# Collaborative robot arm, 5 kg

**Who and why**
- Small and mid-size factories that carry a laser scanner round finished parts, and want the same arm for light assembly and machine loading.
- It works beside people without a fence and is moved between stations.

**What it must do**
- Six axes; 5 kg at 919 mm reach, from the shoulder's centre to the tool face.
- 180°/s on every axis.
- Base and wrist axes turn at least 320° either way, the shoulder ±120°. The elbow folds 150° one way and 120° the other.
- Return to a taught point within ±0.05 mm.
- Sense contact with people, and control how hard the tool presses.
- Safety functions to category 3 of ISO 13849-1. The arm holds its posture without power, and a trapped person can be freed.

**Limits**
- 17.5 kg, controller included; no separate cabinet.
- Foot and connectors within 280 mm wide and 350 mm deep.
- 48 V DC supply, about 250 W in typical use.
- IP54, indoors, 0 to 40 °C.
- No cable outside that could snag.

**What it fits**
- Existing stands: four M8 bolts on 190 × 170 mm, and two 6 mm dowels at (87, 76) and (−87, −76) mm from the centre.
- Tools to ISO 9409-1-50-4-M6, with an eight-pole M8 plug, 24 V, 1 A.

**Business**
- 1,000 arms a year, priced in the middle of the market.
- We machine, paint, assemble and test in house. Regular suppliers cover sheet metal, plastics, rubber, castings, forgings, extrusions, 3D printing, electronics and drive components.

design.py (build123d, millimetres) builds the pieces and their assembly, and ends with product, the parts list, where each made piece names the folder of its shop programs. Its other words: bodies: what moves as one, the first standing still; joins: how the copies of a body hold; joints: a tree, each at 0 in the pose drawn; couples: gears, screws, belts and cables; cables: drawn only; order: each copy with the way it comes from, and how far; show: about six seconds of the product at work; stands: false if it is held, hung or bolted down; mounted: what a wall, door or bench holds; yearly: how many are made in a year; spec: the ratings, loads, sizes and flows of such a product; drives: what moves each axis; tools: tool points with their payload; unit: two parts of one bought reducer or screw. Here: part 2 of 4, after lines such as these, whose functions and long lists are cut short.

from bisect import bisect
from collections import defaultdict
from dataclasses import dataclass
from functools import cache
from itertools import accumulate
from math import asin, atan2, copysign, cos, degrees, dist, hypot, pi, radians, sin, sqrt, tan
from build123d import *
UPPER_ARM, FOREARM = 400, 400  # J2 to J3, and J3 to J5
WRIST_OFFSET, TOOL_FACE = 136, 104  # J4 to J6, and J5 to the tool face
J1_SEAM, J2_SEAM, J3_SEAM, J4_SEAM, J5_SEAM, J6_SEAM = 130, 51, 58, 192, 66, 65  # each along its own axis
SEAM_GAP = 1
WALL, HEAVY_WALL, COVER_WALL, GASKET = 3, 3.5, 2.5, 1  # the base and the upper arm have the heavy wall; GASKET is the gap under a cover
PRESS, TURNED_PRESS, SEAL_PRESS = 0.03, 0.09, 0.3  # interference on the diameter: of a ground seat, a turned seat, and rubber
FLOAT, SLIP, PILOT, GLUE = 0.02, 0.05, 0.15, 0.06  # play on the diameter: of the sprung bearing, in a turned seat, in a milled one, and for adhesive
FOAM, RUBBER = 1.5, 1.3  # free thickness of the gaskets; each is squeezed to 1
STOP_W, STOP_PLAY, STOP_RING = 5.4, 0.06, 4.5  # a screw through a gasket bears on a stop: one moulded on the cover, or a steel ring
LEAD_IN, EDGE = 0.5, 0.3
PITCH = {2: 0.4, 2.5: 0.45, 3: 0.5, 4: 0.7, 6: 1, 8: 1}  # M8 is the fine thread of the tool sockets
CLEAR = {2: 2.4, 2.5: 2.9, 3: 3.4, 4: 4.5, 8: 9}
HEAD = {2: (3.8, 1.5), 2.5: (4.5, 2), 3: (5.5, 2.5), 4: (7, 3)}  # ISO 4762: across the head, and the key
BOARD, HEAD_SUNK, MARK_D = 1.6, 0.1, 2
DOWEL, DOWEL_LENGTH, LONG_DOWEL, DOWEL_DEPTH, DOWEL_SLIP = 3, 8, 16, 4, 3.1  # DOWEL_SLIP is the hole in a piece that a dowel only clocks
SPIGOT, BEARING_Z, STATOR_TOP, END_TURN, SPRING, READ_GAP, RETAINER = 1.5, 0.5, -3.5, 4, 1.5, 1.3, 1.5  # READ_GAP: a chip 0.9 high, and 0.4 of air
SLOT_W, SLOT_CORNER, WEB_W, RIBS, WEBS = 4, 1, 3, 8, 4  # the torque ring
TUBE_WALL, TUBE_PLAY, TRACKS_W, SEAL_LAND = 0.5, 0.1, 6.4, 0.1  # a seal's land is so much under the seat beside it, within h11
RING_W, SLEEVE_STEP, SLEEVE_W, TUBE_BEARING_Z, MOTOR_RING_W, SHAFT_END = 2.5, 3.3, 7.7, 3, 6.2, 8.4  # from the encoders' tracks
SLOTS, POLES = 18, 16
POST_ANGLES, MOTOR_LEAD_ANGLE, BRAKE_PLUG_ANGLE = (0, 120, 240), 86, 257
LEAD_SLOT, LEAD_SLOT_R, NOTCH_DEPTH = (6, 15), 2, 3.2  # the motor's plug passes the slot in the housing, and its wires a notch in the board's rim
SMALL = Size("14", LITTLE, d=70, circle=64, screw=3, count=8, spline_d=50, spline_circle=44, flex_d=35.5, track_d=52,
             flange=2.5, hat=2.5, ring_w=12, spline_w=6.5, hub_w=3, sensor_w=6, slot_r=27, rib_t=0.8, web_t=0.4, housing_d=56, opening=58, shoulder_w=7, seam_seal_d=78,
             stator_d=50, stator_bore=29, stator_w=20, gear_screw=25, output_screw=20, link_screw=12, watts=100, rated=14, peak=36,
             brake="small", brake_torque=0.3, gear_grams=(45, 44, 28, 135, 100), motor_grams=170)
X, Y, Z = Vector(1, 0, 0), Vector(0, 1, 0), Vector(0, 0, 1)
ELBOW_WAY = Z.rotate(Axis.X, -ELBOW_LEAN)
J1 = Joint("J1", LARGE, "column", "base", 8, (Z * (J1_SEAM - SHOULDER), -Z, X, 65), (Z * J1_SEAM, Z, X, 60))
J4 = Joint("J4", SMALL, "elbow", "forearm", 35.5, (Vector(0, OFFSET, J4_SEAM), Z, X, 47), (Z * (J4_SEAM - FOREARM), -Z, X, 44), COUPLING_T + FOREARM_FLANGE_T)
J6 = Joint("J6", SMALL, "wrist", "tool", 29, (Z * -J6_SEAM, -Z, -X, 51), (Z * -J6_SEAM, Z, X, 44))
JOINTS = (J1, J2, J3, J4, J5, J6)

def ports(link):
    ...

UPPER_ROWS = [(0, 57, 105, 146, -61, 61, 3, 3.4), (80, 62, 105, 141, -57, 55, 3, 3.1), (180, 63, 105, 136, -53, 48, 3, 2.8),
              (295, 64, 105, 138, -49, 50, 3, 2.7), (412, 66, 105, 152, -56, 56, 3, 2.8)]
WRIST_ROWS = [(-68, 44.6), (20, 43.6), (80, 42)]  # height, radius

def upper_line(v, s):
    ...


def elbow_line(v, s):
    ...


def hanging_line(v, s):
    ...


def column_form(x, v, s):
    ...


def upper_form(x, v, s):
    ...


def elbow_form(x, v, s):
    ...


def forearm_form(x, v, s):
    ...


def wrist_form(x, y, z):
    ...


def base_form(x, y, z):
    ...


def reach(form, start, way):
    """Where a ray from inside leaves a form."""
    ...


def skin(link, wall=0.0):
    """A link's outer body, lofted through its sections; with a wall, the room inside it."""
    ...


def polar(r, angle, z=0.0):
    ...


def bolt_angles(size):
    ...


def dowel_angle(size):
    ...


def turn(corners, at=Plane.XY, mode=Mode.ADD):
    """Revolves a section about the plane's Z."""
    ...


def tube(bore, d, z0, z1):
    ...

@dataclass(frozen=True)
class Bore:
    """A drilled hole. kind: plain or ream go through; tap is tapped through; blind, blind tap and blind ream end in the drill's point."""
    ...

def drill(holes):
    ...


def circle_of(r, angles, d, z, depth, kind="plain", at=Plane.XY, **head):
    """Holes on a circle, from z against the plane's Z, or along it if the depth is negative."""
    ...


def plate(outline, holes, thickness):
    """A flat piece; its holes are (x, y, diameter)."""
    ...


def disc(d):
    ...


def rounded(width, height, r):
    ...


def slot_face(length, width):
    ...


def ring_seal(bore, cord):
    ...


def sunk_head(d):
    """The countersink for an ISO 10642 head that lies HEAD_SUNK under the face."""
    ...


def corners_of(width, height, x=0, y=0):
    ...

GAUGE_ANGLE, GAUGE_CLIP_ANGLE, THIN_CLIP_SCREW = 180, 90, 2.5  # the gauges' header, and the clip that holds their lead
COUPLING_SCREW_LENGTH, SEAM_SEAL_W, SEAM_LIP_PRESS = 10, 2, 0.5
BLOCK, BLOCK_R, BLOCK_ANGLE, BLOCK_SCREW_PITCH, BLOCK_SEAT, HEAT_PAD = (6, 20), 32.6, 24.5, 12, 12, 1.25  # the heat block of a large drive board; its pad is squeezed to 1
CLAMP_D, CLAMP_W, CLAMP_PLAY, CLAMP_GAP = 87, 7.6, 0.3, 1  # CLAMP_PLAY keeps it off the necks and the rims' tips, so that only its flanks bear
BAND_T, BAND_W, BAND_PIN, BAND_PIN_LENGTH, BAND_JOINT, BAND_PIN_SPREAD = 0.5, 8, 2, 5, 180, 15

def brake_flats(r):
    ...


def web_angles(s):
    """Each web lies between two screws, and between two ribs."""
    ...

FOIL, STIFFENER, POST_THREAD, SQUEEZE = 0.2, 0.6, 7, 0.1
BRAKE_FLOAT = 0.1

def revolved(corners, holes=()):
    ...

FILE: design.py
HOLLOW = dict(plus=(-0.45, 0.24), minus=(-0.45, -0.24), bus=(0.1, 0.48), gauge=(0.1, -0.5))  # where each cable lies in the tube, as shares of its radius
BUS_D, GAUGE_LEAD, GROMMET_LENGTH = 2.2, 1.8, 2.2


def core_d(r, core):
    return dict(bus=BUS_D, gauge=GAUGE_LEAD).get(core, r.power_d)


def in_hollow(r, core):
    return [(r.tube_d / 2 - TUBE_WALL) * share for share in HOLLOW[core]]


def grommet(r, holes):
    """Its collar lies on Z = 0. The slits by which the cables go in are left out"""
    out = (r.tube_d + SEAL_PRESS) / 2 - TUBE_WALL
    return revolved([(0, -GROMMET_LENGTH), (out, -GROMMET_LENGTH, EDGE), (out, 0), (out + 0.55, 0), (out + 0.55, 1), (0, 1)],
                    [Bore(Vector(x, y, 1), -Z, d, GROMMET_LENGTH + 1) for x, y, d in holes])


@cache
def make_board_grommet(r):
    """It grips the cables at the tube's fixed end, so that their twist doesn't reach the plugs."""
    return grommet(r, [(*in_hollow(r, core), core_d(r, core) - SQUEEZE) for core in HOLLOW])


@cache
def make_hub_bush(r):
    """At the end that turns the cables run free, and twist all the way to a clip in the next link."""
    return grommet(r, [(0, 0, r.tube_d - 2 * TUBE_WALL - 1.2)])


@cache
def make_rotor(s):
    with BuildPart() as rotor:
        turn(tube(s.rotor_seat, s.stator_bore - 1, s.stack_z - 1, s.stack_top + 1))
        with Locations((0, 0, (s.stack_z + s.stack_top) / 2)), PolarLocations((s.stator_bore - 1) / 2, POLES):
            Box(3, 0.8, s.stator_w, mode=Mode.SUBTRACT)
    return rotor.part


def ball_track(r, play):
    """The row of balls, as the ridge that it sweeps."""
    race, mid, ball = r.race_d / 2 - 0.1 + play, r.bearing_w / 2, r.bearing_w / 6
    return [(race, mid - ball - play / 2), (race + ball, mid - ball / 3 - play / 4), (race + ball, mid + ball / 3 + play / 4), (race, mid + ball + play / 2)]


@cache
def make_bearing_inner(r):
    return revolved([(r.journal / 2, 0), (r.race_d / 2 - 0.1, 0), *ball_track(r, 0), (r.race_d / 2 - 0.1, r.bearing_w), (r.journal / 2, r.bearing_w)])


@cache
def make_bearing_outer(r):
    return revolved([(r.race_d / 2 - 0.06, 0), (r.bearing_d / 2, 0, EDGE), (r.bearing_d / 2, r.bearing_w, EDGE), (r.race_d / 2 - 0.06, r.bearing_w), *ball_track(r, 0.04)[::-1]])


@cache
def make_wave_spring(r):
    """The crests of its waves press on the bearing and on the housing; it is drawn as the ring that they sweep"""
    return revolved(tube(r.race_d + 2.5, r.bearing_d - 0.5, -SQUEEZE, SPRING + SQUEEZE))


def brake_layers(r):
    """Below the housing's back: the magnet's, the armature's and the disc's far faces."""
    return 6 - r.brake_w, 4 - r.brake_w, 2 - r.brake_w


def brake_flat(r):
    return r.lead_r - LEAD_SLOT[0] / 2 - 0.7


def brake_holes(r):
    return circle_of(r.brake_r, POST_ANGLES, CLEAR[r.brake_screw], -r.brake_w, -r.brake_w)


@cache
def make_brake_body(r):
    magnet, armature, lining = brake_layers(r)
    with BuildPart() as brake:
        turn(tube(r.journal + 1, r.brake_d, magnet + 0.2, 0))
        turn(tube(r.journal + 5, r.brake_d, armature, magnet))
        turn(tube(r.journal + 5, r.brake_d, -r.brake_w, lining))
        with Locations(*(polar(r.brake_r, a, -r.brake_w / 2) for a in POST_ANGLES)):
            Cylinder(CLEAR[r.brake_screw] / 2 + 0.8, r.brake_w)
        drill(brake_holes(r))
        with Locations(Rot(0, 0, MOTOR_LEAD_ANGLE) * Pos(brake_flat(r), 0, -r.brake_w / 2)):
            Box(10, LEAD_SLOT[1] + 1.6, r.brake_w, align=(Align.MIN, Align.CENTER, Align.CENTER), mode=Mode.SUBTRACT)
    return brake.part


@cache
def make_brake_disc(r):
    """It floats along the hub, so both its faces grip; it is drawn released."""
    _, armature, lining = brake_layers(r)
    with BuildSketch() as opening:
        Circle((r.hub_d + BRAKE_FLOAT) / 2)
        Rectangle(*[brake_flats(r) + BRAKE_FLOAT] * 2, mode=Mode.INTERSECT)
    with BuildPart() as rotor:
        with BuildSketch(Plane.XY.offset(lining + BRAKE_FLOAT)):
            Circle(r.brake_r - r.brake_screw / 2 - 1.7)
            add(opening.sketch, mode=Mode.SUBTRACT)
        extrude(amount=armature - lining - 2 * BRAKE_FLOAT)
    return rotor.part


@cache
def make_motor_encoder(r):
    """Both rings have two tracks of poles about 1.5 wide, whose field dies away within 2 mm; so neither reaches the other's chip."""
    bore, inner, outer = r.motor_ring_seat / 2, r.motor_track - TRACKS_W / 2, r.motor_track + TRACKS_W / 2
    return revolved([(inner, 0), (outer, 0), (outer, 2), (inner + 1, 2), (inner + 1, 4), (bore + 2, 4), (bore + 2, MOTOR_RING_W), (bore, MOTOR_RING_W), (bore, 3), (inner, 3)])


@cache
def make_output_encoder(r):
    return revolved(tube(r.ring_seat, 2 * r.output_track + TRACKS_W, 0, RING_W))


@cache
def make_heat_pad():
    return plate(rounded(*BLOCK, 0.5), [], HEAT_PAD)


def gauge_header(s):
    """On the torque ring's solid inner land, between two screws; its mouth looks toward the axis."""
    return Rot(0, 0, GAUGE_ANGLE) * Pos((s.sensor_bore + GAUGE_PLUG.width) / 2 + 0.3, 0, STIFFENER) * Rot(0, 0, -90)


@cache
def make_gauge_foil(s):
    """An open flexible ring, with a tail down to each web. There a pair of grids at 45 degrees reads the shear, and opposite webs make one full bridge.
    One stiffened tab carries the header, and another the two bridges' amplifiers."""
    edge, wall, deep = s.sensor_bore / 2, s.slot_r - SLOT_W / 2, s.face_z - s.web_top
    outward = (Align.MIN, Align.CENTER, Align.MIN)
    with BuildPart() as foil:
        turn(tube(s.sensor_bore - 4, s.sensor_bore + 1.6, 0, FOIL))
        with PolarLocations(edge, 1, GAUGE_CLIP_ANGLE):
            Box(10, 9, 1, mode=Mode.SUBTRACT)
        with PolarLocations(edge, WEBS, web_angles(s)[0]):
            Box(wall - edge + EDGE + FOIL, 2, FOIL, align=outward)
        with Locations((0, 0, -deep)), PolarLocations(wall + EDGE, WEBS, web_angles(s)[0]):
            Box(FOIL, 2, deep, align=outward)
            Box(SLOT_W - 1, WEB_W - 0.2, FOIL, align=outward)
        with PolarLocations(edge, 2, GAUGE_ANGLE):
            Box(GAUGE_PLUG.width + 0.3, GAUGE_PLUG.length + 0.4, STIFFENER, align=outward)
        with Locations(Rot(0, 0, GAUGE_ANGLE + 180) * Pos(edge + 2, 0, STIFFENER)), GridLocations(1, 4, 1, 2):
            Box(3, 3, 0.8, align=outward)
    return foil.part


@cache
def make_post(d, length):
    """A hexagon spacer with a stud at z < 0 and a thread in its top."""
    with BuildPart() as post:
        with BuildSketch():
            RegularPolygon(d - 0.25, 6, major_radius=False, rotation=30)
        extrude(amount=length)
        Cylinder(d / 2, 2 * d, align=(Align.CENTER, Align.CENTER, Align.MAX))
        drill([Bore(Z * length, -Z, d, POST_THREAD)])
    return post.part


@cache
def make_screw(standard, d, length):
    across, key = HEAD[d]
    with BuildPart() as screw:
        tip = [(0, -length), (d / 2, -length, 0.12 * d)]
        if standard == "ISO4762":
            top = d
            turn([*tip, (d / 2, 0), (across / 2, 0), (across / 2, top, d / 12), (0, top)])
        elif standard == "ISO7380":
            top, key = 0.55 * d, key * 0.8
            turn([*tip, (d / 2, 0), (0.94 * d, 0), (0.94 * d, 0.12 * d), (0.72 * d, 0.37 * d), (0.39 * d, top), (0, top)])
        else:
            top, key = 0, key * 0.8
            turn([*tip, (d / 2, -0.62 * d), (1.12 * d, 0), (0, 0)])
        with BuildSketch(Plane.XY.offset(top)):
            RegularPolygon(key / 2, 6, major_radius=False)
        extrude(amount=-0.42 * d, mode=Mode.SUBTRACT)
    return screw.part


@cache
def make_dowel(d, length):
    return revolved([(0, 0), (d / 2, 0, d / 10), (d / 2, length, d / 10), (0, length)])


# ---------------------------------------------------------------- links, covers and gaskets
# Where a cover parts from its link: x of the flat, the way of the limb, where along it the parting bends out, the radius and the angle of that bend.
SPLITS = dict(column=(22, -Z, 37, 55, 54), elbow=(9, ELBOW_WAY, 43, 38, 76), forearm=(12, -Z, 0, 70, 62))
UPPER_SPLIT = UPPER_ROWS[0][2]
CAP_SPLIT, CAP_SLANT = 14.5, 42.5  # the wrist's cap parts on a slanted plane
CAP_PLANE = Plane((0, 0, CAP_SPLIT), X.rotate(Axis.Y, CAP_SLANT), Z.rotate(Axis.Y, CAP_SLANT))
CAP_SEATS, CAP_SCREW_R, CAP_POST_W, CAP_POST_PLAY = ((60, 30, -30), (120, 45, 15)), 33, 8, 0.5  # two pairs of posts in the wrist carry the cap: angle, top and foot
# Cover screws: place along the limb, and angle from the limb's way.
COVER_SCREWS = dict(column=[(s, side * a) for s, a in ((0, 130), (8, 90), (46, 90)) for side in (1, -1)],
                    elbow=[(s, side * a) for s, a in ((0, 122), (56, 90)) for side in (1, -1)],
                    forearm=[(0, 180), (0, 60), (0, -60)],
                    upper=[(0, 180), *((s, 90) for s in (0, 106, 204, 308, 410)), *((s, -90) for s in (0, 113, 231, 336, 410)), (412, 0)])
COVER_SCREW, COVER_SCREW_LENGTH, SCREW_INSET, SCREW_FLOOR, SCOOP_W, BOSS_W, BOSS_LENGTH = 3, 10, 4.4, 3, 6.8, 9.4, 13
FORMS = dict(column=(column_form, hanging_line), elbow=(elbow_form, elbow_line), forearm=(forearm_form, hanging_line), upper=(upper_form, upper_line))
ARM_ROUND_HOLES, ARM_SLOT = (204, 231), 4.2  # the long cover is located by the two holes at these places; the others are slots that take up its shrinkage
STEEP_RIM, RIM_SPOT_FACE, SPOT_SCREW_LENGTH = 20, 4, 12  # on a rim steeper than this a thread starts from a spot face, and its screw is longer
RELIEF_D = dict(J3=102)  # the upper arm is cored out round the J3 gear
ARM_DECK_T, CORE_WINDOWS, CORE_WINDOW_D, WELL_MARGIN, DECK_CLIPS = 4, (115, 290), 30, 4, (160, 245)  # a deck closes the upper arm under its cover
CLIP_TAB, CLIP_SCREW, CLIP_SCREW_LENGTH = 2, 3, 6
CLIP_BORE, WRIST_CLIP_BORE, THIN_CLIP_BORE, GAUGE_CLIP_BORE = 5.5, 4.7, 2, 1.6  # each is 0.2 under the cables that it grips
MARK_DEPTH, MARK_INSET = 0.8, 5  # a joint's zero mark is a dimple, so far from its seam


def beyond(link, lift=0.0):
    """All that lies on the cover's side of the link's rim, or of a face lifted off that rim."""
    if link == "upper":
        return Solid.make_box(200, 400, 800, Plane((UPPER_SPLIT - GASKET / 2 + lift, -200, -200)))
    if link == "wrist":
        return CAP_PLANE * Solid.make_box(400, 400, 200, Plane((-200, -200, lift)))
    x, way, start, r, angle = SPLITS[link]
    on_bend = lambda a: X * (x + r - (r - lift) * cos(radians(a))) + way * (start + (r - lift) * sin(radians(a)))
    out = on_bend(angle) + (X * sin(radians(angle)) + way * cos(radians(angle))) * 150
    back = X * (x + lift) - way * 150
    outline = Wire([Edge.make_line(back, on_bend(0)), Edge.make_three_point_arc(on_bend(0), on_bend(angle / 2), on_bend(angle)),
                    *Wire.make_polygon([on_bend(angle), out, X * out.X - way * 150, back], close=False).edges()])
    return Solid.extrude(Face(outline).translate(X.cross(way) * -150), X.cross(way) * 300)


def rim_x(link, point):
    """Where the link's rim lies over a point."""
    if link == "upper":
        return UPPER_SPLIT - GASKET / 2
    x, way, start, r, _ = SPLITS[link]
    return x + r - sqrt(r * r - max(point.dot(way) - start, 0) ** 2)


@cache
def cover_screws(link):
    """For each screw, a plane on the link's rim with Z along the screw and X pointing out of the wall; and how high its head is seated."""
    (form, line), screws = FORMS[link], []
    for s, angle in COVER_SCREWS[link]:
        way, at = (0, sin(radians(angle)), cos(radians(angle))), Vector(0, *line(0, s))
        for _ in range(2):
            _, v, along = reach(form, (rim_x(link, at), 0, s), way)
            out = (Vector(0, *line(v + way[1], along + way[2])) - Vector(0, *line(v, along))).normalized()
            at = Vector(0, *line(v, along)) - out * SCREW_INSET
        at = Vector(0, round(at.Y, 1), round(at.Z, 1))
        rise = rim_x(link, at + SPLITS[link][1] * (SCOOP_W / 2)) - rim_x(link, at) if link in SPLITS else 0
        screws.append((Plane(at + X * rim_x(link, at), out, X), round(GASKET + SCREW_FLOOR + rise, 1)))
    return screws


def scoop(plane, width, z0, z1, draft=1.5):
    """A round-ended slot that opens out through the wall and widens with Z."""
    def outline(z):
        r = width / 2 + (z - z0) * tan(radians(draft))
        points = [plane.from_local_coords(p) for p in ((0, -r, z), (-r, 0, z), (0, r, z), (25, r + 1, z), (25, -r - 1, z))]
        return Wire([Edge.make_three_point_arc(*points[:3]), *Wire.make_polygon(points[2:] + points[:1], close=False).edges()])
    return Solid.make_loft([outline(z0), outline(z1)], ruled=True)


def port_wall(port):
    return Solid.make_cylinder(port.outer_r, port.size.shoulder_w + port.depth + port.short + 8, port.plane.offset(-port.size.shoulder_w))


def port_section(port):
    """What is machined out of a port: its face, the rebate for the seam's seal, the pilot with its lead-in, the shoulder and the opening."""
    seat, mouth, opening, top = port.seat_d / 2, port.mouth_d / 2, port.size.opening / 2, port.depth
    step = [(seat, port.land - LEAD_IN), (seat + LEAD_IN, port.land), (mouth, port.land)] if mouth > seat else []
    seal, floor, clear = port.size.seam_seal_d / 2, top - SEAM_SEAL_W * port.for_motor, top + port.short + 6
    rebate = [(seal, floor), (seal, top - EDGE), (seal + EDGE, top)] if port.for_motor else []
    return [(0, -port.size.shoulder_w - 1), (opening, -port.size.shoulder_w - 1), (opening, 0), (seat, 0), *step, (mouth, floor - LEAD_IN), (mouth + LEAD_IN, floor), *rebate,
            (port.outer_r + 4, top), (port.outer_r + 4, clear), (0, clear)]


def port_holes(port):
    s = port.size
    screws = circle_of(s.circle / 2, bolt_angles(s), s.screw, 0, s.shoulder_w + 2 * PITCH[s.screw], "blind tap", port.plane)
    dowel = circle_of(s.circle / 2, [0 if port.for_motor else 180 * (port == J4.sensor) - dowel_angle(s)], DOWEL, 0, DOWEL_DEPTH, "blind ream", port.plane)
    return screws + dowel


def zero_mark(at, inward):
    return Bore(Vector(at), inward, MARK_D, MARK_DEPTH, "blind")


def rim_fall(link, plane):
    """How far the rim falls from a screw to the edge of its spot face; 0 where it needs none."""
    fall = plane.origin.X - rim_x(link, plane.origin - SPLITS[link][1] * (RIM_SPOT_FACE / 2)) if link in SPLITS else 0
    return fall * (degrees(atan2(fall, RIM_SPOT_FACE / 2)) > STEEP_RIM)


def cover_screw_length(link, plane):
    return SPOT_SCREW_LENGTH if rim_fall(link, plane) else COVER_SCREW_LENGTH


def rim_spot_faces(link):
    return [Bore(plane.origin + X * 2, -X, RIM_SPOT_FACE, round(2 + fall + EDGE, 1)) for plane, _ in cover_screws(link) if (fall := rim_fall(link, plane))]


def rim_screw_holes(link):
    holes = [Bore(plane.origin + X, -X, COVER_SCREW, cover_screw_length(link, plane) - seat + 2.5, "blind tap") for plane, seat in cover_screws(link)]
    return holes + clip_holes() if link == "upper" else holes


def clip_reach(bore):
    """From a clip's screw to the middle of its loop."""
    return bore / 2 + 5


def clip_holes():
    return [Bore(Vector(UPPER_SPLIT - GASKET / 2, clip_reach(CLIP_BORE), z), -X, CLIP_SCREW, ARM_DECK_T, "tap") for z in DECK_CLIPS]


def deck_plane():
    return Plane((UPPER_SPLIT - GASKET / 2, 0, 0), Y, X)


@cache
def arm_deck():
    """It makes the upper arm a closed box from port to port. It has a well over each port, and two windows for the sand core's prints."""
    with BuildPart() as deck:
        with BuildSketch(deck_plane()):
            with Locations((0, UPPER_ARM / 2)):
                Rectangle(300, 2 * UPPER_ARM)
            for port in ports("upper"):
                with Locations((port.plane.origin.Y, port.plane.origin.Z)):
                    Circle(port.size.circle / 2 + WELL_MARGIN, mode=Mode.SUBTRACT)
            with Locations(*(upper_line(0, s) for s in CORE_WINDOWS)):
                Circle(CORE_WINDOW_D / 2, mode=Mode.SUBTRACT)
        extrude(amount=ARM_DECK_T, both=True)
    return deck.part


def cover_holes(link):
    """The long cover's slots all point to its middle, toward which it shrinks."""
    middle, holes = Vector(0, *upper_line(0, sum(ARM_ROUND_HOLES) / 2)), []
    for (s, _), (plane, seat) in zip(COVER_SCREWS[link], cover_screws(link)):
        if link == "upper" and s not in ARM_ROUND_HOLES:
            along = Plane(plane.offset(-4).origin, (plane.origin - middle).project_to_plane(Plane.YZ), X)
            holes.append(Solid.extrude(along * slot_face(ARM_SLOT, CLEAR[COVER_SCREW]), X * (seat + 5)))
        else:
            holes.append(Solid.make_cylinder(CLEAR[COVER_SCREW] / 2, seat + 5, plane.offset(-4)))
    return holes


def cover_stops(link, play=0.0):
    """One round each screw; the gasket runs inside them, so no screw hole passes it by."""
    return [scoop(plane, STOP_W + play, -4, seat) for plane, seat in cover_screws(link)]


@cache
def over_gasket(link):
    """All that lies on the cover's side of its gasket, and the stops that reach through it to the rim, less room for the paint."""
    return beyond(link, GASKET).fuse(*(stop & beyond(link, STOP_PLAY) for stop in cover_stops(link)))


@cache
def hollow(link):
    """The room inside a link's walls."""
    with BuildPart() as room:
        add(skin(link, HEAVY_WALL if link == "upper" else WALL))
        add([port_wall(port) for port in ports(link)], mode=Mode.SUBTRACT)
        if link in COVER_SCREWS:
            add([scoop(plane, BOSS_W, -BOSS_LENGTH, 8, 0) for plane, _ in cover_screws(link)], mode=Mode.SUBTRACT)
    return room.part


@cache
def cored(link):
    return hollow(link).cut(arm_deck()) if link == "upper" else hollow(link)


def reliefs(link):
    return [Solid.make_cylinder(RELIEF_D[j.name] / 2, j.sensor.depth - 11, j.sensor.plane.offset(7)) for j in JOINTS if j.drives == link and j.name in RELIEF_D]


def cast_link(link):
    """The casting with its machined ports and cover threads."""
    add(skin(link))
    add(beyond(link), mode=Mode.SUBTRACT)
    add([cored(link), *reliefs(link)], mode=Mode.SUBTRACT)
    for port in ports(link):
        turn(port_section(port), port.plane, Mode.SUBTRACT)
    drill([hole for port in ports(link) for hole in port_holes(port)] + (rim_screw_holes(link) if link in COVER_SCREWS else []))


def barrel_mark(form, seam):
    """The zero mark beside the seam of a barrel that lies along X."""
    return zero_mark(reach(form, (seam + MARK_INSET, 0, 0), (0, -1, 0)), Y)


COLUMN_MARK, FOREARM_MARK, WRIST_MARK = barrel_mark(column_form, -J2_SEAM), barrel_mark(forearm_form, -J5_SEAM), barrel_mark(wrist_form, J5_SEAM - WRIST_OFFSET)


@cache
def make_column():
    with BuildPart() as column:
        cast_link("column")
        drill([COLUMN_MARK])
    return column.part


@cache
def make_upper_arm():
    with BuildPart() as arm:
        cast_link("upper")
    return arm.part


@cache
def make_elbow():
    with BuildPart() as elbow:
        cast_link("elbow")
        drill(rim_spot_faces("elbow"))
    return elbow.part


@cache
def make_forearm():
    with BuildPart() as forearm:
        cast_link("forearm")
        drill([FOREARM_MARK])
    return forearm.part


BAND_EDGE = BAND_T / 2  # its outer edges are rounded as it is polished
BAND_BORE, BAND_GAP, BAND_HOLE, BAND_PIN_ANGLES = CLAMP_D, 0.3, BAND_PIN + 0.2, (BAND_JOINT - BAND_PIN_SPREAD, BAND_JOINT + BAND_PIN_SPREAD)


@cache
def make_band():
    """The bright ring: a rolled strip that hides J4's clamp."""
    with BuildPart() as band:
        turn(tube(BAND_BORE, BAND_BORE + 2 * BAND_T, 0, BAND_W))
        fillet(band.edges().filter_by(GeomType.CIRCLE).sort_by(SortBy.RADIUS)[-2:], BAND_EDGE)
        with Locations(Rot(0, 0, BAND_JOINT) * Pos(BAND_BORE / 2, 0, BAND_W / 2)):
            Box(5, BAND_GAP, BAND_W, mode=Mode.SUBTRACT)
        drill([Bore(polar(BAND_BORE / 2 + 1, a, BAND_W / 2), -polar(1, a), BAND_HOLE, 2) for a in BAND_PIN_ANGLES])
    return band.part


def cap_screws():
    """For each screw, a plane on its post's top with X pointing out; and how far down that post runs."""
    return [(Plane(polar(CAP_SCREW_R, side * angle, top), polar(1, side * angle), Z), top - foot) for angle, top, foot in CAP_SEATS for side in (1, -1)]


def cap_post_holes():
    return [Bore(plane.origin, -Z, COVER_SCREW, COVER_SCREW_LENGTH - SCREW_FLOOR + 1, "blind tap") for plane, _ in cap_screws()]


@cache
def cap_posts(stock=0.0):
    """Each is a rib on the wrist's wall, which rises past the rim and guides the cap's wall."""
    posts = []
    for plane, length in cap_screws():
        rib = scoop(plane, CAP_POST_W, -length, stock, 0)
        out = min(hypot(*reach(wrist_form, (0, 0, plane.origin.Z), tuple(plane.x_dir.rotate(Axis.Z, a)))[:2]) for a in (-7, 7)) - COVER_WALL - CAP_POST_PLAY
        tongue = rib & Solid.make_cylinder(round(out, 1), 200, Plane.XY.offset(-100))
        posts.append(tongue.fuse(rib.cut(beyond("wrist", -1)) & skin("wrist", 1.5)))
    return posts


@cache
def make_wrist():
    with BuildPart() as wrist:
        cast_link("wrist")
        add(cap_posts())
        drill([*cap_post_holes(), *port_holes(J6.motor), WRIST_MARK])
    return wrist.part


@cache
def cover_outside(link):
    with BuildPart() as outside:
        add(skin(link))
        add([scoop(plane, SCOOP_W, seat, 55) for plane, seat in cover_screws(link)], mode=Mode.SUBTRACT)
        add(cover_holes(link), mode=Mode.SUBTRACT)
    return outside.part


@cache
def cover_room(link):
    with BuildPart() as room:
        add(skin(link, COVER_WALL))
        add([scoop(plane, SCOOP_W + 3.2, -5, 60) for plane, _ in cover_screws(link)], mode=Mode.SUBTRACT)
    return room.part


@cache
def make_cover(link):
    with BuildPart() as cover:
        add(cover_outside(link))
        add(over_gasket(link), mode=Mode.INTERSECT)
        add(cover_room(link), mode=Mode.SUBTRACT)
    return cover.part


@cache
def make_gasket(link):
    with BuildPart() as gasket:
        add(beyond(link))
        add(beyond(link, RUBBER), mode=Mode.SUBTRACT)
        add(skin(link), mode=Mode.INTERSECT)
        add(hollow(link), mode=Mode.SUBTRACT)
        add(cover_stops(link, 0.3), mode=Mode.SUBTRACT)
    return gasket.part


@cache
def make_upper_arm_gasket():
    """Its rim is flat, so it is cut from sheet."""
    outline = make_gasket("upper").faces().sort_by(Axis.X)[0]
    with BuildPart() as gasket:
        extrude(outline, amount=FOAM, dir=X)
    return gasket.part


@cache
def make_wrist_gasket():
    """Cut square from sheet, to where the wrist's rim and the cap's lie over each other."""
    rim = CAP_PLANE.to_local_coords(make_wrist().faces().filter_by(CAP_PLANE).sort_by(SortBy.AREA)[-1])
    with BuildPart() as gasket:
        with BuildSketch(CAP_PLANE):
            add(rim)
            add(rim.translate(-X * GASKET * tan(radians(CAP_SLANT))), mode=Mode.INTERSECT)
        extrude(amount=FOAM, dir=CAP_PLANE.z_dir)
    return gasket.part


# ---------------------------------------------------------------- wrist cap, light ring and keys
CAP_SHOULDER, CAP_TILT, CROWN_D, CROWN_TOP, PANEL_T = 69, 3, 78, 80, 2
DECK_Z, DECK_T, DECK_HOLE = 70.6, 2.4, 16
WELL_D, WELL_WALL, WELL_RIB, WELL_DRAFT = 6, 1.7, 1.4, tan(radians(0.6))  # the cap's screws lie at the foot of wells under the key panel
KEY_SCREW, KEY_SCREW_R, KEY_SCREW_ANGLES, INSERT_D, INSERT_LENGTH, INSERT_BOSS_D = 2.5, 24.5, (180, 60, -60), 3.5, 4, 7.6
KEY_BOARD_Z, KEY_BOARD_D = DECK_Z + DECK_T, 62
INSERT_FOOT = KEY_BOARD_Z - INSERT_LENGTH - 1.5
LIGHT_Z, LIGHT_SPAN, LIGHT_ANGLES, LIGHT_BORE = 75.5, 76, (0, 120, 240), 67.4
KEY_D, KEY_R, KEY_ANGLES, KEY_PROUD, KEY_PLAY, SWITCH_H, MAT_T, MAT_SQUEEZE = 13, 17, (45, 135, 225, 315), 0.9, 0.35, 2, 1, 0.5
NOTCH_W, NOTCH_IN, NOTCH_SPREAD = 3.5, 1, 4.5  # a pair of notches in the panel's rim between each two lights
POCKET_D = CROWN_D - 2 * COVER_WALL
DECK_FILLET = COVER_WALL / 2  # where the deck meets the walls, above it and below
MOULD_DRAFT = tan(radians(1.5))

def shoulder_cone(inset=0.0):
    r = WRIST_ROWS[-1][1] + 0.3 - inset
    return Pos(0, 0, CAP_SHOULDER) * Rot(0, CAP_TILT, 0) * Solid.make_cone(r + 100 * 0.6, r - 7 * 0.6, 107, Plane.XY.offset(-100))


def sector(angle, span, z0, z1, draft=0.0):
    """A wedge about Z that widens upward."""
    def outline(z):
        half = span / 2 + degrees(draft * (z - z0) / (CROWN_D / 2))
        return Wire.make_polygon([polar(20, angle - half, z), polar(70, angle - half, z), polar(70, angle + half, z), polar(20, angle + half, z)])
    return Solid.make_loft([outline(z0), outline(z1)], ruled=True)


def deck_holes():
    return [(0, 0, DECK_HOLE), *((*tuple(polar(KEY_SCREW_R, a))[:2], INSERT_D) for a in KEY_SCREW_ANGLES)]


@cache
def cap_outside():
    rise = CROWN_TOP - KEY_BOARD_Z
    with BuildPart() as pocket:
        turn([(0, KEY_BOARD_Z), (POCKET_D / 2, KEY_BOARD_Z), (POCKET_D / 2 + (rise + 1) * MOULD_DRAFT, CROWN_TOP + 1), (0, CROWN_TOP + 1)])
        fillet(pocket.faces().sort_by(Axis.Z)[0].outer_wire().edges(), DECK_FILLET)
    with BuildPart() as outside:
        add(skin("wrist"))
        add(shoulder_cone(), mode=Mode.INTERSECT)
        turn([(0, 60), (CROWN_D / 2 + 20 * MOULD_DRAFT, 60), (CROWN_D / 2, CROWN_TOP), (0, CROWN_TOP)])
        add(pocket.part, mode=Mode.SUBTRACT)
        add([sector(a, LIGHT_SPAN, LIGHT_Z, CROWN_TOP + 1, MOULD_DRAFT) for a in LIGHT_ANGLES], mode=Mode.SUBTRACT)
        add([Solid.make_cylinder(d / 2, 10, Plane((x, y, INSERT_FOOT if d == INSERT_D else DECK_Z))) for x, y, d in deck_holes()], mode=Mode.SUBTRACT)
        for plane, _ in cap_screws():
            deep, hole = KEY_BOARD_Z + DECK_FILLET - plane.origin.Z, CLEAR[COVER_SCREW] / 2
            turn([(0, 0), (hole, 0), (hole, SCREW_FLOOR), (WELL_D / 2, SCREW_FLOOR), (WELL_D / 2 + (deep - SCREW_FLOOR) * WELL_DRAFT, deep), (0, deep)], plane, Mode.SUBTRACT)
    return outside.part


@cache
def cap_room():
    with BuildPart() as room:
        add(shoulder_cone(3))
        split(bisect_by=Plane.XY.offset(DECK_Z), keep=Keep.BOTTOM)
        fillet(room.faces().sort_by(Axis.Z)[-1].edges(), DECK_FILLET)
        add(skin("wrist", COVER_WALL), mode=Mode.INTERSECT)
        for plane, _ in cap_screws():
            deep, r = KEY_BOARD_Z - plane.origin.Z, WELL_D / 2 + WELL_WALL
            turn([(0, 0), (r, 0), (r + deep * WELL_DRAFT, deep), (0, deep)], plane, Mode.SUBTRACT)
            with BuildSketch(Plane(plane.origin, plane.y_dir, plane.x_dir)):
                half = WELL_RIB / 2 + deep * WELL_DRAFT
                Polygon((-WELL_RIB / 2, 1), (WELL_RIB / 2, 1), (half, deep), (-half, deep), align=None)
            extrude(amount=20, mode=Mode.SUBTRACT)
        for x, y, _ in deck_holes()[1:]:
            r = INSERT_BOSS_D / 2
            turn([(0, INSERT_FOOT), (r - 0.1, INSERT_FOOT), (r, KEY_BOARD_Z), (0, KEY_BOARD_Z)], Plane((x, y, 0)), Mode.SUBTRACT)
    return room.part


@cache
def make_wrist_cap():
    with BuildPart() as cap:
        add(cap_outside())
        add(beyond("wrist", GASKET), mode=Mode.INTERSECT)
        add(cap_room(), mode=Mode.SUBTRACT)
    return cap.part


@cache
def make_insert():
    return revolved(tube(KEY_SCREW, INSERT_D, -INSERT_LENGTH, 0))


@cache
def make_light_ring():
    rise, inner = CROWN_TOP - LIGHT_Z, POCKET_D / 2 - 0.15
    lean = rise * MOULD_DRAFT
    with BuildPart() as lugs:
        turn([(inner - 1, LIGHT_Z), (CROWN_D / 2 - lean, LIGHT_Z), (CROWN_D / 2, CROWN_TOP), (inner - 1, CROWN_TOP)])
        add(Compound([sector(a, LIGHT_SPAN - 0.6, LIGHT_Z - 1, CROWN_TOP + 1, MOULD_DRAFT) for a in LIGHT_ANGLES]), mode=Mode.INTERSECT)
    with BuildPart() as light:
        turn([(LIGHT_BORE / 2 + 1 + lean, LIGHT_Z), (inner - lean, LIGHT_Z), (inner, CROWN_TOP), (LIGHT_BORE / 2 + 1, CROWN_TOP)])
        add(lugs.part)
    return light.part


def panel_section():
    r, top = CROWN_D / 2, CROWN_TOP + PANEL_T
    return [(0, CROWN_TOP), (r, CROWN_TOP), (r - PANEL_T * MOULD_DRAFT, top, 0.8), (0, top)]


@cache
def make_key_panel():
    with BuildPart() as panel:
        turn(panel_section())
        with Locations(*(polar(KEY_R, a, CROWN_TOP) for a in KEY_ANGLES)):
            Cone(KEY_D / 2 + 0.3, KEY_D / 2 + 0.4, PANEL_T, align=(Align.CENTER, Align.CENTER, Align.MIN), mode=Mode.SUBTRACT)
        with Locations(*(Rot(0, 0, a + 60 + side * NOTCH_SPREAD) * Pos(CROWN_D / 2, 0, CROWN_TOP) for a in LIGHT_ANGLES for side in (1, -1))):
            Box(2 * NOTCH_IN, NOTCH_W, 3 * PANEL_T, mode=Mode.SUBTRACT)
    return panel.part


@cache
def make_key_mat():
    """A silicone sheet with four keys; each has a plunger over its switch, and squeezed feet round it press the sheet against the panel."""
    z, foot, sole = CROWN_TOP - MAT_T, KEY_BOARD_Z + BOARD + SWITCH_H + KEY_PLAY, KEY_BOARD_Z + BOARD - MAT_SQUEEZE
    with BuildPart() as mat:
        turn([(0, z), (KEY_R + KEY_D / 2 + 4, z), (KEY_R + KEY_D / 2 + 4, CROWN_TOP), (0, CROWN_TOP)])
        for a in KEY_ANGLES:
            top = CROWN_TOP + PANEL_T + KEY_PROUD
            turn([(0, foot), (1.5, foot), (2, z + 0.1), (KEY_D / 2, z + 0.1), (KEY_D / 2 - 0.1, top, 0.4), (0, top)], Plane(polar(KEY_R, a)))
        for at in (Vector(), *(polar(r, a + past) for a in KEY_ANGLES for r, past in ((KEY_R, 45), (KEY_R + KEY_D / 2 + 1.8, 0)))):
            turn([(0, sole), (1.5, sole), (2, z + 0.1), (0, z + 0.1)], Plane(at))
    return mat.part


@cache
def make_key_board():
    return plate(disc(KEY_BOARD_D), key_board_holes(), BOARD)


def key_board_holes():
    return [(x, y, KEY_SCREW + 0.2) for x, y, _ in deck_holes()[1:]]


# ---------------------------------------------------------------- collar and tool flange
COLLAR_D, COLLAR_END, FLANGE_END, GROOVE_Z, GROOVE_W, GROOVE_DEPTH = 88, -86.5, -97, -91.5, 1, 0.5
BOSS_D, RECESS_D, RECESS_DEPTH, TOOL_CIRCLE, TOOL_SCREW, TOOL_THREAD, TOOL_DOWEL = 63, 31.5, 6.2, 50, 6, 8, 6  # ISO 9409-1-50-4-M6
FLANGE_CIRCLE, FLANGE_ANGLES, FLANGE_SCREW, FLANGE_SCREW_LENGTH, FLANGE_SUNK = 77, (20, 80, 140, 200, 260, 340), 3, 12, 4
FLANGE_DOWEL_ANGLE = 170  # a dowel clocks the flange on the collar
BUTTON_ANGLE, BUTTON_Z, BUTTON_FLAT, FLAT_END, FITTING_THREAD, FLANGE_MARK_ANGLE = -45, -79, 43.2, -71, 8, 27
SOCKET_ANGLE, SOCKET_FLAT, SOCKET_PLATE, SOCKET_PLATE_T, SOCKET_SCREW, SOCKET_SCREW_LENGTH = 0, 42, 20, 1.5, 2, 6
SOCKET_Z, SOCKET_DROP = -77, 1  # the socket lies so far under its plate's middle, to clear the torque ring's seat
SOCKET_SCREWS = corners_of(14.5, 14.5, 0, SOCKET_DROP)
SOCKET_PLANE = Plane(polar(SOCKET_FLAT, SOCKET_ANGLE, SOCKET_Z), polar(1, SOCKET_ANGLE + 90), polar(1, SOCKET_ANGLE))
BUTTON_PLANE = Plane(polar(BUTTON_FLAT, BUTTON_ANGLE, BUTTON_Z), polar(1, BUTTON_ANGLE + 90), polar(1, BUTTON_ANGLE))
CORD, RING_BORE, RING_GROOVE_W, RING_GROOVE_DEPTH = 1.5, 63, 2, 1.15  # the O-ring between collar and flange
RING_R = (RING_BORE + CORD) / 2
PILOT_TOP, TOOL_BOARD_Z, TOOL_BOARD_D, TOOL_BOARD_R, TOOL_BOARD_SCREW, TOOL_BOARD_ANGLES = COLLAR_END + 2, COLLAR_END - 1.5, 52, 22, 2.5, (30, 150, 270)


def collar_section():
    port, r = J6.sensor, COLLAR_D / 2
    floor, top, seat, bore = port.plane.origin.Z, -J6_SEAM - SEAM_GAP / 2, port.seat_d / 2, SMALL.opening / 2
    return [(bore, COLLAR_END, LEAD_IN), (r, COLLAR_END, LEAD_IN), (r, top, EDGE), (seat, top, LEAD_IN), (seat, floor), (bore, floor, EDGE)]


def collar_holes():
    """From the top, from below and from the side."""
    return (port_holes(J6.sensor), circle_of(FLANGE_CIRCLE / 2, FLANGE_ANGLES, FLANGE_SCREW, COLLAR_END, -7, "blind tap")
            + circle_of(FLANGE_CIRCLE / 2, [FLANGE_DOWEL_ANGLE], DOWEL, COLLAR_END, -DOWEL_DEPTH, "blind ream"),
            [Bore(BUTTON_PLANE.origin, -BUTTON_PLANE.z_dir, FITTING_THREAD, BUTTON_FLAT - SMALL.opening / 2 + 1, "tap"),
             Bore(SOCKET_PLANE.origin, -SOCKET_PLANE.z_dir, FITTING_THREAD + 0.1, SOCKET_FLAT - SMALL.opening / 2 + 1),
             *(Bore(SOCKET_PLANE.from_local_coords(at), -SOCKET_PLANE.z_dir, SOCKET_SCREW, SOCKET_SCREW_LENGTH - 0.7, "blind tap") for at in SOCKET_SCREWS)])


def collar_flats():
    """Angle, distance from the axis, and where each ends."""
    return (BUTTON_ANGLE, BUTTON_FLAT, FLAT_END), (SOCKET_ANGLE, SOCKET_FLAT, -J6_SEAM)


@cache
def make_collar():
    with BuildPart() as collar:
        turn(collar_section())
        turn(tube(2 * RING_R - RING_GROOVE_W, 2 * RING_R + RING_GROOVE_W, COLLAR_END, COLLAR_END + RING_GROOVE_DEPTH), mode=Mode.SUBTRACT)
        with Locations(*(Rot(0, 0, angle) * Pos(flat, 0, end) for angle, flat, end in collar_flats())):
            Box(4, 30, 30, align=(Align.MIN, Align.CENTER, Align.MAX), mode=Mode.SUBTRACT)
        drill(sum(collar_holes(), []))
    return collar.part


@cache
def make_flange_seal():
    return ring_seal(RING_BORE, CORD)


def tool_flange_section(groove=True):
    r, pilot, well, pocket = COLLAR_D / 2, (SMALL.opening - SLIP) / 2, TOOL_BOARD_D / 2 + 0.5, TOOL_BOARD_R - 3.5
    line = [(r - depth, GROOVE_Z + side * GROOVE_W / 2) for depth, side in ((0, -1), (GROOVE_DEPTH, -1), (GROOVE_DEPTH, 1), (0, 1))] if groove else []
    return [(0, RECESS_DEPTH - TOOL_FACE), (RECESS_D / 2, RECESS_DEPTH - TOOL_FACE), (RECESS_D / 2, -TOOL_FACE, LEAD_IN), (BOSS_D / 2, -TOOL_FACE, 1), (BOSS_D / 2, FLANGE_END),
            (r, FLANGE_END, 1), *line, (r, COLLAR_END, LEAD_IN), (pilot, COLLAR_END), (pilot, PILOT_TOP, LEAD_IN), (well, PILOT_TOP, EDGE), (well, TOOL_BOARD_Z),
            (pocket, TOOL_BOARD_Z), (pocket, TOOL_BOARD_Z - 2), (0, TOOL_BOARD_Z - 2)]


def tool_flange_holes():
    """From the tool's side, from inside, and the zero mark in the rim."""
    return (circle_of(TOOL_CIRCLE / 2, (45, 135, 225, 315), TOOL_SCREW, -TOOL_FACE, -TOOL_THREAD - 1, "blind tap") + circle_of(TOOL_CIRCLE / 2, [0], TOOL_DOWEL, -TOOL_FACE, -RECESS_DEPTH, "blind ream")
            + circle_of(FLANGE_CIRCLE / 2, FLANGE_ANGLES, CLEAR[FLANGE_SCREW], FLANGE_END, FLANGE_END - COLLAR_END, sink=6, sunk=FLANGE_SUNK),
            circle_of(TOOL_BOARD_R, TOOL_BOARD_ANGLES, TOOL_BOARD_SCREW, TOOL_BOARD_Z, 5.5, "blind tap") + circle_of(FLANGE_CIRCLE / 2, [FLANGE_DOWEL_ANGLE], DOWEL, COLLAR_END, DOWEL_DEPTH + 0.5, "blind ream"),
            [zero_mark(polar(COLLAR_D / 2, FLANGE_MARK_ANGLE, GROOVE_Z), -polar(1, FLANGE_MARK_ANGLE))])


@cache
def make_tool_flange():
    with BuildPart() as flange:
        turn(tool_flange_section())
        drill(sum(tool_flange_holes(), []))
    return flange.part


def tool_board_holes():
    return [(*tuple(polar(TOOL_BOARD_R, a))[:2], TOOL_BOARD_SCREW + 0.2) for a in TOOL_BOARD_ANGLES]


@cache
def make_tool_board():
    return plate(disc(TOOL_BOARD_D), tool_board_holes(), BOARD)


FITTING_LENGTH = 12


@cache
def make_tool_socket():
    face = SOCKET_PLATE_T
    with BuildPart() as socket:
        with BuildSketch():
            with Locations((0, SOCKET_DROP)):
                RectangleRounded(SOCKET_PLATE, SOCKET_PLATE, 1)
        extrude(amount=face)
        turn([(0, -FITTING_LENGTH), (FITTING_THREAD / 2, -FITTING_LENGTH, 0.6), (FITTING_THREAD / 2, face), (6.5, face), (6.5, face + 1.5, 0.6), (4, face + 1.5), (4, face + 4, 0.4), (3, face + 4), (3, face + 3), (0, face + 3)])
        drill([Bore(Vector(x, y, face), -Z, CLEAR[SOCKET_SCREW], face, sink=sunk_head(SOCKET_SCREW)) for x, y in SOCKET_SCREWS])
        with Locations((0, 0, face + 3)), PolarLocations(1.9, 7):
            Cylinder(0.4, 4, mode=Mode.SUBTRACT)
    return socket.part


@cache
def make_guide_button():
    return revolved([(0, -FITTING_LENGTH), (FITTING_THREAD / 2, -FITTING_LENGTH, 0.6), (FITTING_THREAD / 2, 0), (6, 0), (6, 2, 0.6), (3.6, 2), (3.6, 4.5, 0.8), (0, 4.5)])


# ---------------------------------------------------------------- base
BOLT_X, BOLT_Y, BOLT, POCKET_W, POCKET_FLOOR, POCKET_ANGLE = 95, 85, 8, 26, 9, 50
BOLT_SEAT, SPOT_FACE = 8, 18  # a spot face for each bolt's ISO 7089 washer
BOX_FACE, BOX_W, BOX_H, BOX_R, BOX_FLARE, BOX_BLEND, PLATE_T = 146, 120, 80, 20, 4, 10, 3
WINDOW_W, WINDOW_H, WINDOW_R, WINDOW_Z, BOX_WALL = 92, 56, 14, 41, 4
SIDE_FACE, SIDE_Z, SIDE_W, SIDE_FLOOR, SIDE_HOLE, SIDE_WALL = 110, 31, 54, 4.5, 22.5, 4
NECK_Z, FLOOR_T, RIM_H, BOSS_H, HATCH_W, HATCH_L, HATCH_R, HATCH_LAND, HATCH_DEPTH = 112, 3.5, 8.5, 14, 128, 184, 14, 9, 5.5
TRAY_T, TRAY_SCREW_LENGTH, PLATE_SCREW, PLATE_SCREW_LENGTH = 2, 8, 3, 10
TRAY_Z = HATCH_DEPTH - GASKET - TRAY_T
TRAY_SCREWS = [*corners_of(HATCH_W + HATCH_LAND, 90), *corners_of(80, HATCH_L + HATCH_LAND)]
PLATE_SCREWS = [(side * x, z) for x, z in ((53, 8), (50, 70)) for side in (1, -1)]
BOX_PLANE = Plane((0, BOX_FACE, 0), -X, Y)  # seen from behind: X runs to the right, Y up


def box_outline(y, inset=0.0, floor=0.0):
    """The connector box across Y: upright sides with draft, and round top corners."""
    grow = (BOX_FACE - y) * tan(radians(BOX_FLARE)) - inset
    half, top = BOX_W / 2 + grow, BOX_H + grow
    lean = top * MOULD_DRAFT
    outline = Wire.make_polygon([(half, y, floor), (half - lean, y, top), (lean - half, y, top), (-half, y, floor)])
    return outline.fillet_2d(BOX_R + grow, outline.vertices().sort_by(Axis.Z)[-2:])


def connector_box(face, inset=0.0, floor=0.0):
    return Solid.make_loft([box_outline(y, inset, floor) for y in (60, face)], ruled=True)


def pocket_planes():
    return [Plane((x, y, 0), (copysign(cos(radians(POCKET_ANGLE)), x), copysign(sin(radians(POCKET_ANGLE)), y), 0), Z) for x, y in corners_of(2 * BOLT_X, 2 * BOLT_Y)]


def side_recess(side, inset=0.0):
    """The upright flat that carries a socket on the base's flank."""
    def outline(z):
        x, half = SIDE_FACE - inset - (z - SIDE_Z) * MOULD_DRAFT, SIDE_W / 2 + inset + (z - SIDE_Z) * MOULD_DRAFT
        return Wire.make_polygon([(side * a, b, z) for a, b in ((x, -half), (x + 40, -half - 8), (x + 40, half + 8), (x, half))])
    return Solid.make_loft([outline(SIDE_FLOOR - 2 * inset), outline(90)], ruled=True)


def side_plane(side):
    return Plane((side * SIDE_FACE, 0, SIDE_Z), Y * side, Vector(side, 0, MOULD_DRAFT))


@cache
def base_outside(face=BOX_FACE, floor=0.0):
    with BuildPart() as outside:
        add(skin("base"))
        add(box := connector_box(face, floor=-8))
        split(bisect_by=Plane.XY.offset(-4), keep=Keep.TOP)
        fillet([edge for edge in new_edges(skin("base"), box, combined=outside.part) if (edge @ 0.5).Z > 0], BOX_BLEND)
        split(bisect_by=Plane.XY.offset(floor), keep=Keep.TOP)
        add([scoop(plane, POCKET_W, POCKET_FLOOR, 100) for plane in pocket_planes()] + [side_recess(1), side_recess(-1)], mode=Mode.SUBTRACT)
    return outside.part


def hatch(grow, z0, z1):
    return Solid.extrude(rounded(HATCH_W + 2 * grow, HATCH_L + 2 * grow, HATCH_R + grow).face().translate(Z * z0), Z * (z1 - z0))


def window(y0, y1):
    return Solid.extrude(Plane((0, y0, WINDOW_Z), -X, Y) * rounded(WINDOW_W, WINDOW_H, WINDOW_R).face(), Y * (y1 - y0))


@cache
def base_room():
    with BuildPart() as room:
        add(skin("base", HEAVY_WALL))
        add(connector_box(BOX_FACE - BOX_WALL, HEAVY_WALL, -8))
        add(Solid.make_box(400, 400, NECK_Z - FLOOR_T, Plane((-200, -200, FLOOR_T))), mode=Mode.INTERSECT)
        add([scoop(plane, POCKET_W + 2 * HEAVY_WALL - 0.5, 0, 100) for plane in pocket_planes()], mode=Mode.SUBTRACT)
        add([side_recess(1, SIDE_WALL), side_recess(-1, SIDE_WALL), port_wall(J1.sensor), hatch(HATCH_LAND + 3, 0, RIM_H)], mode=Mode.SUBTRACT)
        add([Solid.make_cylinder(BOSS_W / 2, 12, Plane((x, BOX_FACE + 1, z), z_dir=-Y)) for x, z in PLATE_SCREWS], mode=Mode.SUBTRACT)
        add([Solid.make_cylinder(BOSS_W / 2 + 0.5, BOSS_H, Plane((x, y, 0))) for x, y in TRAY_SCREWS], mode=Mode.SUBTRACT)
        add([hatch(0, -10, BOSS_H + 1), window(BOX_FACE - BOX_WALL - 1, BOX_FACE + 10)])
    return room.part


def base_holes():
    """From below, from behind, and from the sides: the flanks' sockets, J1's zero mark and the dimple beside the connector plate."""
    return ([Bore(Vector(x, y, 0), Z, CLEAR[BOLT], POCKET_FLOOR) for x, y in corners_of(2 * BOLT_X, 2 * BOLT_Y)]
            + [Bore(Vector(BASE_DOWEL_AT) * side, Z, BASE_DOWEL, 5, "blind ream") for side in (1, -1)]
            + [Bore(Vector(x, y, HATCH_DEPTH), Z, PLATE_SCREW, 6, "blind tap") for x, y in TRAY_SCREWS],
            [Bore(Vector(x, BOX_FACE, z), -Y, PLATE_SCREW, 7, "blind tap") for x, z in PLATE_SCREWS],
            [Bore(side_plane(side).origin, -side_plane(side).z_dir, SIDE_HOLE, SIDE_WALL + 0.5) for side in (1, -1)]
            + [zero_mark(reach(base_form, (0, 0, J1_SEAM - MARK_INSET), (0, 1, 0)), -Y), zero_mark(BOX_MARK, -X)])


def bolt_seats():
    return [Bore(Vector(x, y, POCKET_FLOOR), -Z, SPOT_FACE, POCKET_FLOOR - BOLT_SEAT) for x, y in corners_of(2 * BOLT_X, 2 * BOLT_Y)]


BOX_MARK = (BOX_W / 2, BOX_FACE - 6, 14.5)
BASE_DOWEL, BASE_DOWEL_AT = 6, (87, 76)  # two dowels locate the base on its stand
FOOT_CHAMFER = 0.5  # round the mounting face


def foot_outline(base):
    return base.faces().filter_by(Plane.XY).sort_by(Axis.Z)[0].outer_wire()


@cache
def make_base():
    with BuildPart() as base:
        add(base_outside())
        add([base_room(), hatch(HATCH_LAND, -1, HATCH_DEPTH)], mode=Mode.SUBTRACT)
        turn(port_section(J1.sensor)[:-3] + [(75, J1.sensor.depth), (75, J1.sensor.depth + 8), (0, J1.sensor.depth + 8)], J1.sensor.plane, Mode.SUBTRACT)
        drill(port_holes(J1.sensor) + sum(base_holes(), []))
        drill(bolt_seats())
        chamfer(foot_outline(base.part).edges(), FOOT_CHAMFER)
    return base.part


# ---------------------------------------------------------------- the base's plate, sockets and electronics
@dataclass(frozen=True)
class Inlet:
    """A round socket with a square flange; x and y are its place on the connector plate."""
    x: float
    y: float
    flange: float
    d: float
    length: float
    tail_d: float
    poles: int

    screws = property(lambda i: corners_of(i.flange - 5, i.flange - 5, i.x, i.y))


POWER_INLET, PENDANT_INLET, STOP_INLET = Inlet(9, 27, 25, 22, 36, 19, 4), Inlet(38, 58, 20, 16, 30, 13, 12), Inlet(9, 58, 20, 14, 11, 11, 4)
INLETS = (POWER_INLET, PENDANT_INLET, STOP_INLET)
VENT_AT, VENT_D, VENT_H, VENT_LENGTH = (PENDANT_INLET.x, 30), 14, 4, 7
INLET_FLANGE, INLET_TAIL, INLET_SCREW, INLET_SCREW_LENGTH = 2.2, 16, 2.5, 5
LID_X, LID_Y, LID_W, LID_H, LID_DEPTH, LID_R, LID_WALL, LID_SEAT, LID_SCREW_LENGTH = -28, 40.5, 36, 65, 12, 7, 2, 7.2, 10
LID_SCREWS = corners_of(20, 56)
TERMINAL_W, TERMINAL_H, TERMINAL_SCREWS = 18, 32, [(0, 20), (0, -20)]
PLATE_PLANE, PLATE_FRONT = BOX_PLANE.offset(GASKET), BOX_PLANE.offset(GASKET + PLATE_T)
SIDE_THREAD, SIDE_PITCH, SIDE_D, SIDE_TAIL, SIDE_NUT = 22, 1.5, 33, 22, 4
BOARD_W, POWER_BOARD_Y, CONTROLLER_Y, STANDOFF, STANDOFF_D, STACK = 100, (-40, 85), (-35, 55), 8, 4.2, 25
STACK_POSTS, BOARD_FEET = corners_of(88, 78, 0, 10), [(44, 79), (-44, 79)]
RESISTOR_Y, RESISTOR_L, RESISTOR_W, RESISTOR_H, RESISTOR_PIN, RESISTOR_TAB = -66, 65, 47, 24, 11, 2.5
RESISTOR_SCREWS, RESISTOR_SCREW_LENGTH = [(17.5, 18.5), (-17.5, -18.5)], 6
POWER_BOARD_Z = TRAY_Z + STANDOFF
CONTROLLER_Z = POWER_BOARD_Z + BOARD + STACK


def plate_outline():
    return Face(BOX_PLANE.to_local_coords(box_outline(BOX_FACE, floor=0.5)))


def plate_fixings(d=CLEAR[PLATE_SCREW]):
    return [(x, y, d) for x, y in PLATE_SCREWS]


def plate_threads():
    spots = [p for inlet in INLETS for p in inlet.screws] + [(LID_X + x, LID_Y + y) for x, y in LID_SCREWS + TERMINAL_SCREWS]
    return [Bore(Vector(x, y, PLATE_T), -Z, INLET_SCREW, PLATE_T, "tap") for x, y in spots] + [Bore(Vector(*VENT_AT, PLATE_T), -Z, FITTING_THREAD, PLATE_T, "tap")]


@cache
def connector_blank():
    with BuildSketch() as outline:
        add(plate_outline())
        with Locations((LID_X, LID_Y)):
            RectangleRounded(TERMINAL_W + 0.6, TERMINAL_H + 0.6, 1, mode=Mode.SUBTRACT)
    return plate(outline.sketch, plate_fixings() + [(i.x, i.y, i.tail_d + 0.5) for i in INLETS], PLATE_T)


@cache
def make_connector_plate():
    with BuildPart() as front:
        add(connector_blank())
        drill(plate_threads())
    return front.part


@cache
def make_plate_gasket():
    with BuildSketch() as outline:
        add(plate_outline())
        with Locations((0, WINDOW_Z)):
            RectangleRounded(WINDOW_W, WINDOW_H, WINDOW_R, mode=Mode.SUBTRACT)
    return plate(outline.sketch, plate_fixings(STOP_RING - SQUEEZE), FOAM)


@cache
def make_gasket_stop():
    return revolved(tube(PLATE_SCREW + 0.2, STOP_RING, 0, GASKET))


def drafted(width, height, r, z0, z1):
    """A rounded block that narrows with Z."""
    return Solid.make_loft([rounded(width - 2 * z * MOULD_DRAFT, height - 2 * z * MOULD_DRAFT, r - z * MOULD_DRAFT).wire().translate(Z * z) for z in (z0, z1)], ruled=True)


@cache
def lid_outside():
    with BuildPart() as outside:
        add(drafted(LID_W, LID_H, LID_R, 0, LID_DEPTH))
        fillet(outside.faces().sort_by(Axis.Z)[-1].edges(), 1.2)
        for x, y in LID_SCREWS:
            turn([(0, 0), (CLEAR[INLET_SCREW] / 2, 0), (CLEAR[INLET_SCREW] / 2 + 0.1, LID_SEAT), (2.5, LID_SEAT), (2.6, LID_DEPTH), (0, LID_DEPTH)], Plane((x, y, 0)), Mode.SUBTRACT)
    return outside.part


@cache
def lid_room():
    with BuildPart() as room:
        add(drafted(LID_W - 2 * LID_WALL, LID_H - 2 * LID_WALL, LID_R - LID_WALL, 0, LID_DEPTH - LID_WALL))
        fillet(room.faces().sort_by(Axis.Z)[-1].edges(), LID_WALL / 2)
        add([scoop(Plane((x, y, 0), (0, copysign(1, y), 0), Z), 7.6, 0, LID_DEPTH) for x, y in LID_SCREWS], mode=Mode.SUBTRACT)
    return room.part


def over_lid_gasket():
    """All that lies on the lid's side of its gasket, and the stops that reach through it."""
    return Solid.make_box(200, 200, 100, Plane((-100, -100, GASKET))).fuse(*(Solid.make_cylinder(STOP_RING / 2, GASKET + 1, Plane((x, y, 0))) for x, y in LID_SCREWS))


@cache
def make_lid_gasket():
    with BuildSketch() as outline:
        RectangleRounded(LID_W, LID_H, LID_R)
        RectangleRounded(LID_W - 2 * LID_WALL - 2, TERMINAL_H + 15, 1, mode=Mode.SUBTRACT)
    return plate(outline.sketch, [(x, y, STOP_RING + 0.2) for x, y in LID_SCREWS], FOAM)


@cache
def make_terminal_lid():
    with BuildPart() as lid:
        add(lid_outside())
        add(over_lid_gasket(), mode=Mode.INTERSECT)
        add(lid_room(), mode=Mode.SUBTRACT)
    return lid.part


@cache
def make_inlet(i):
    r = i.d / 2
    with BuildPart() as inlet:
        add(plate(rounded(i.flange, i.flange, 2.5), [(x - i.x, y - i.y, CLEAR[INLET_SCREW]) for x, y in i.screws], INLET_FLANGE))
        turn([(0, -INLET_TAIL), (i.tail_d / 2, -INLET_TAIL, 1), (i.tail_d / 2, 1), (r - 1, 1), (r - 1, 0.45 * i.length), (r, 0.45 * i.length, 0.4), (r, 0.7 * i.length, 0.4), (r - 0.6, 0.7 * i.length),
              (r - 0.6, i.length, 0.5), (r - 2, i.length), (r - 2, i.length - 3), (0, i.length - 3)])
        with Locations((0, 0, i.length - 3)), PolarLocations(0.5 * r, i.poles):
            Cylinder(min(1.2, 0.9 * r / i.poles), 6, mode=Mode.SUBTRACT)
    return inlet.part


@cache
def make_dust_cap():
    r, top = STOP_INLET.d / 2, STOP_INLET.length
    return revolved([(r - 0.8, 0.7 * top), (r + 2, 0.7 * top, 0.5), (r + 2, top + 6, 1), (0, top + 6), (0, top), (r - 0.8, top)])


@cache
def make_vent():
    """Its membrane lets the sealed arm breathe as it warms and cools."""
    r, stem = VENT_D / 2, FITTING_THREAD / 2
    return revolved([(0, -VENT_LENGTH), (stem, -VENT_LENGTH, 0.6), (stem, 0), (r, 0), (r, VENT_H, 0.6), (r - 1.5, VENT_H), (r - 1.5, VENT_H - 1), (r - 2.5, VENT_H - 1), (r - 2.5, VENT_H, 0.4), (0, VENT_H)])


@cache
def make_terminal_block():
    with BuildPart() as block:
        add(plate(rounded(TERMINAL_W + 3, TERMINAL_H + 14, 4), [(x, y, CLEAR[INLET_SCREW]) for x, y in TERMINAL_SCREWS], INLET_FLANGE))
        with BuildSketch(Plane.XY.offset(-INLET_TAIL)):
            RectangleRounded(TERMINAL_W, TERMINAL_H, 1)
        extrude(amount=INLET_TAIL + 8)
        with Locations((0, 0, 8)), GridLocations(8, 3.5, 2, 8):
            Box(3, 2.4, 8, mode=Mode.SUBTRACT)
    return block.part


def side_stem():
    return [(0, -SIDE_TAIL), (SIDE_THREAD / 2 - 2, -SIDE_TAIL), (SIDE_THREAD / 2 - 2, -14), (SIDE_THREAD / 2, -14, 0.8), (SIDE_THREAD / 2, 0), (SIDE_D / 2, 0)]


@cache
def make_button_body():
    return revolved([*side_stem(), (SIDE_D / 2, 9, 0.4), (SIDE_D / 2 - 0.6, 9), (SIDE_D / 2 - 0.6, 6), (0, 6)])


@cache
def make_button_face():
    return revolved([(0, 6), (SIDE_D / 2 - 0.7, 6), (SIDE_D / 2 - 0.7, 11, 0.5), (0, 11)])
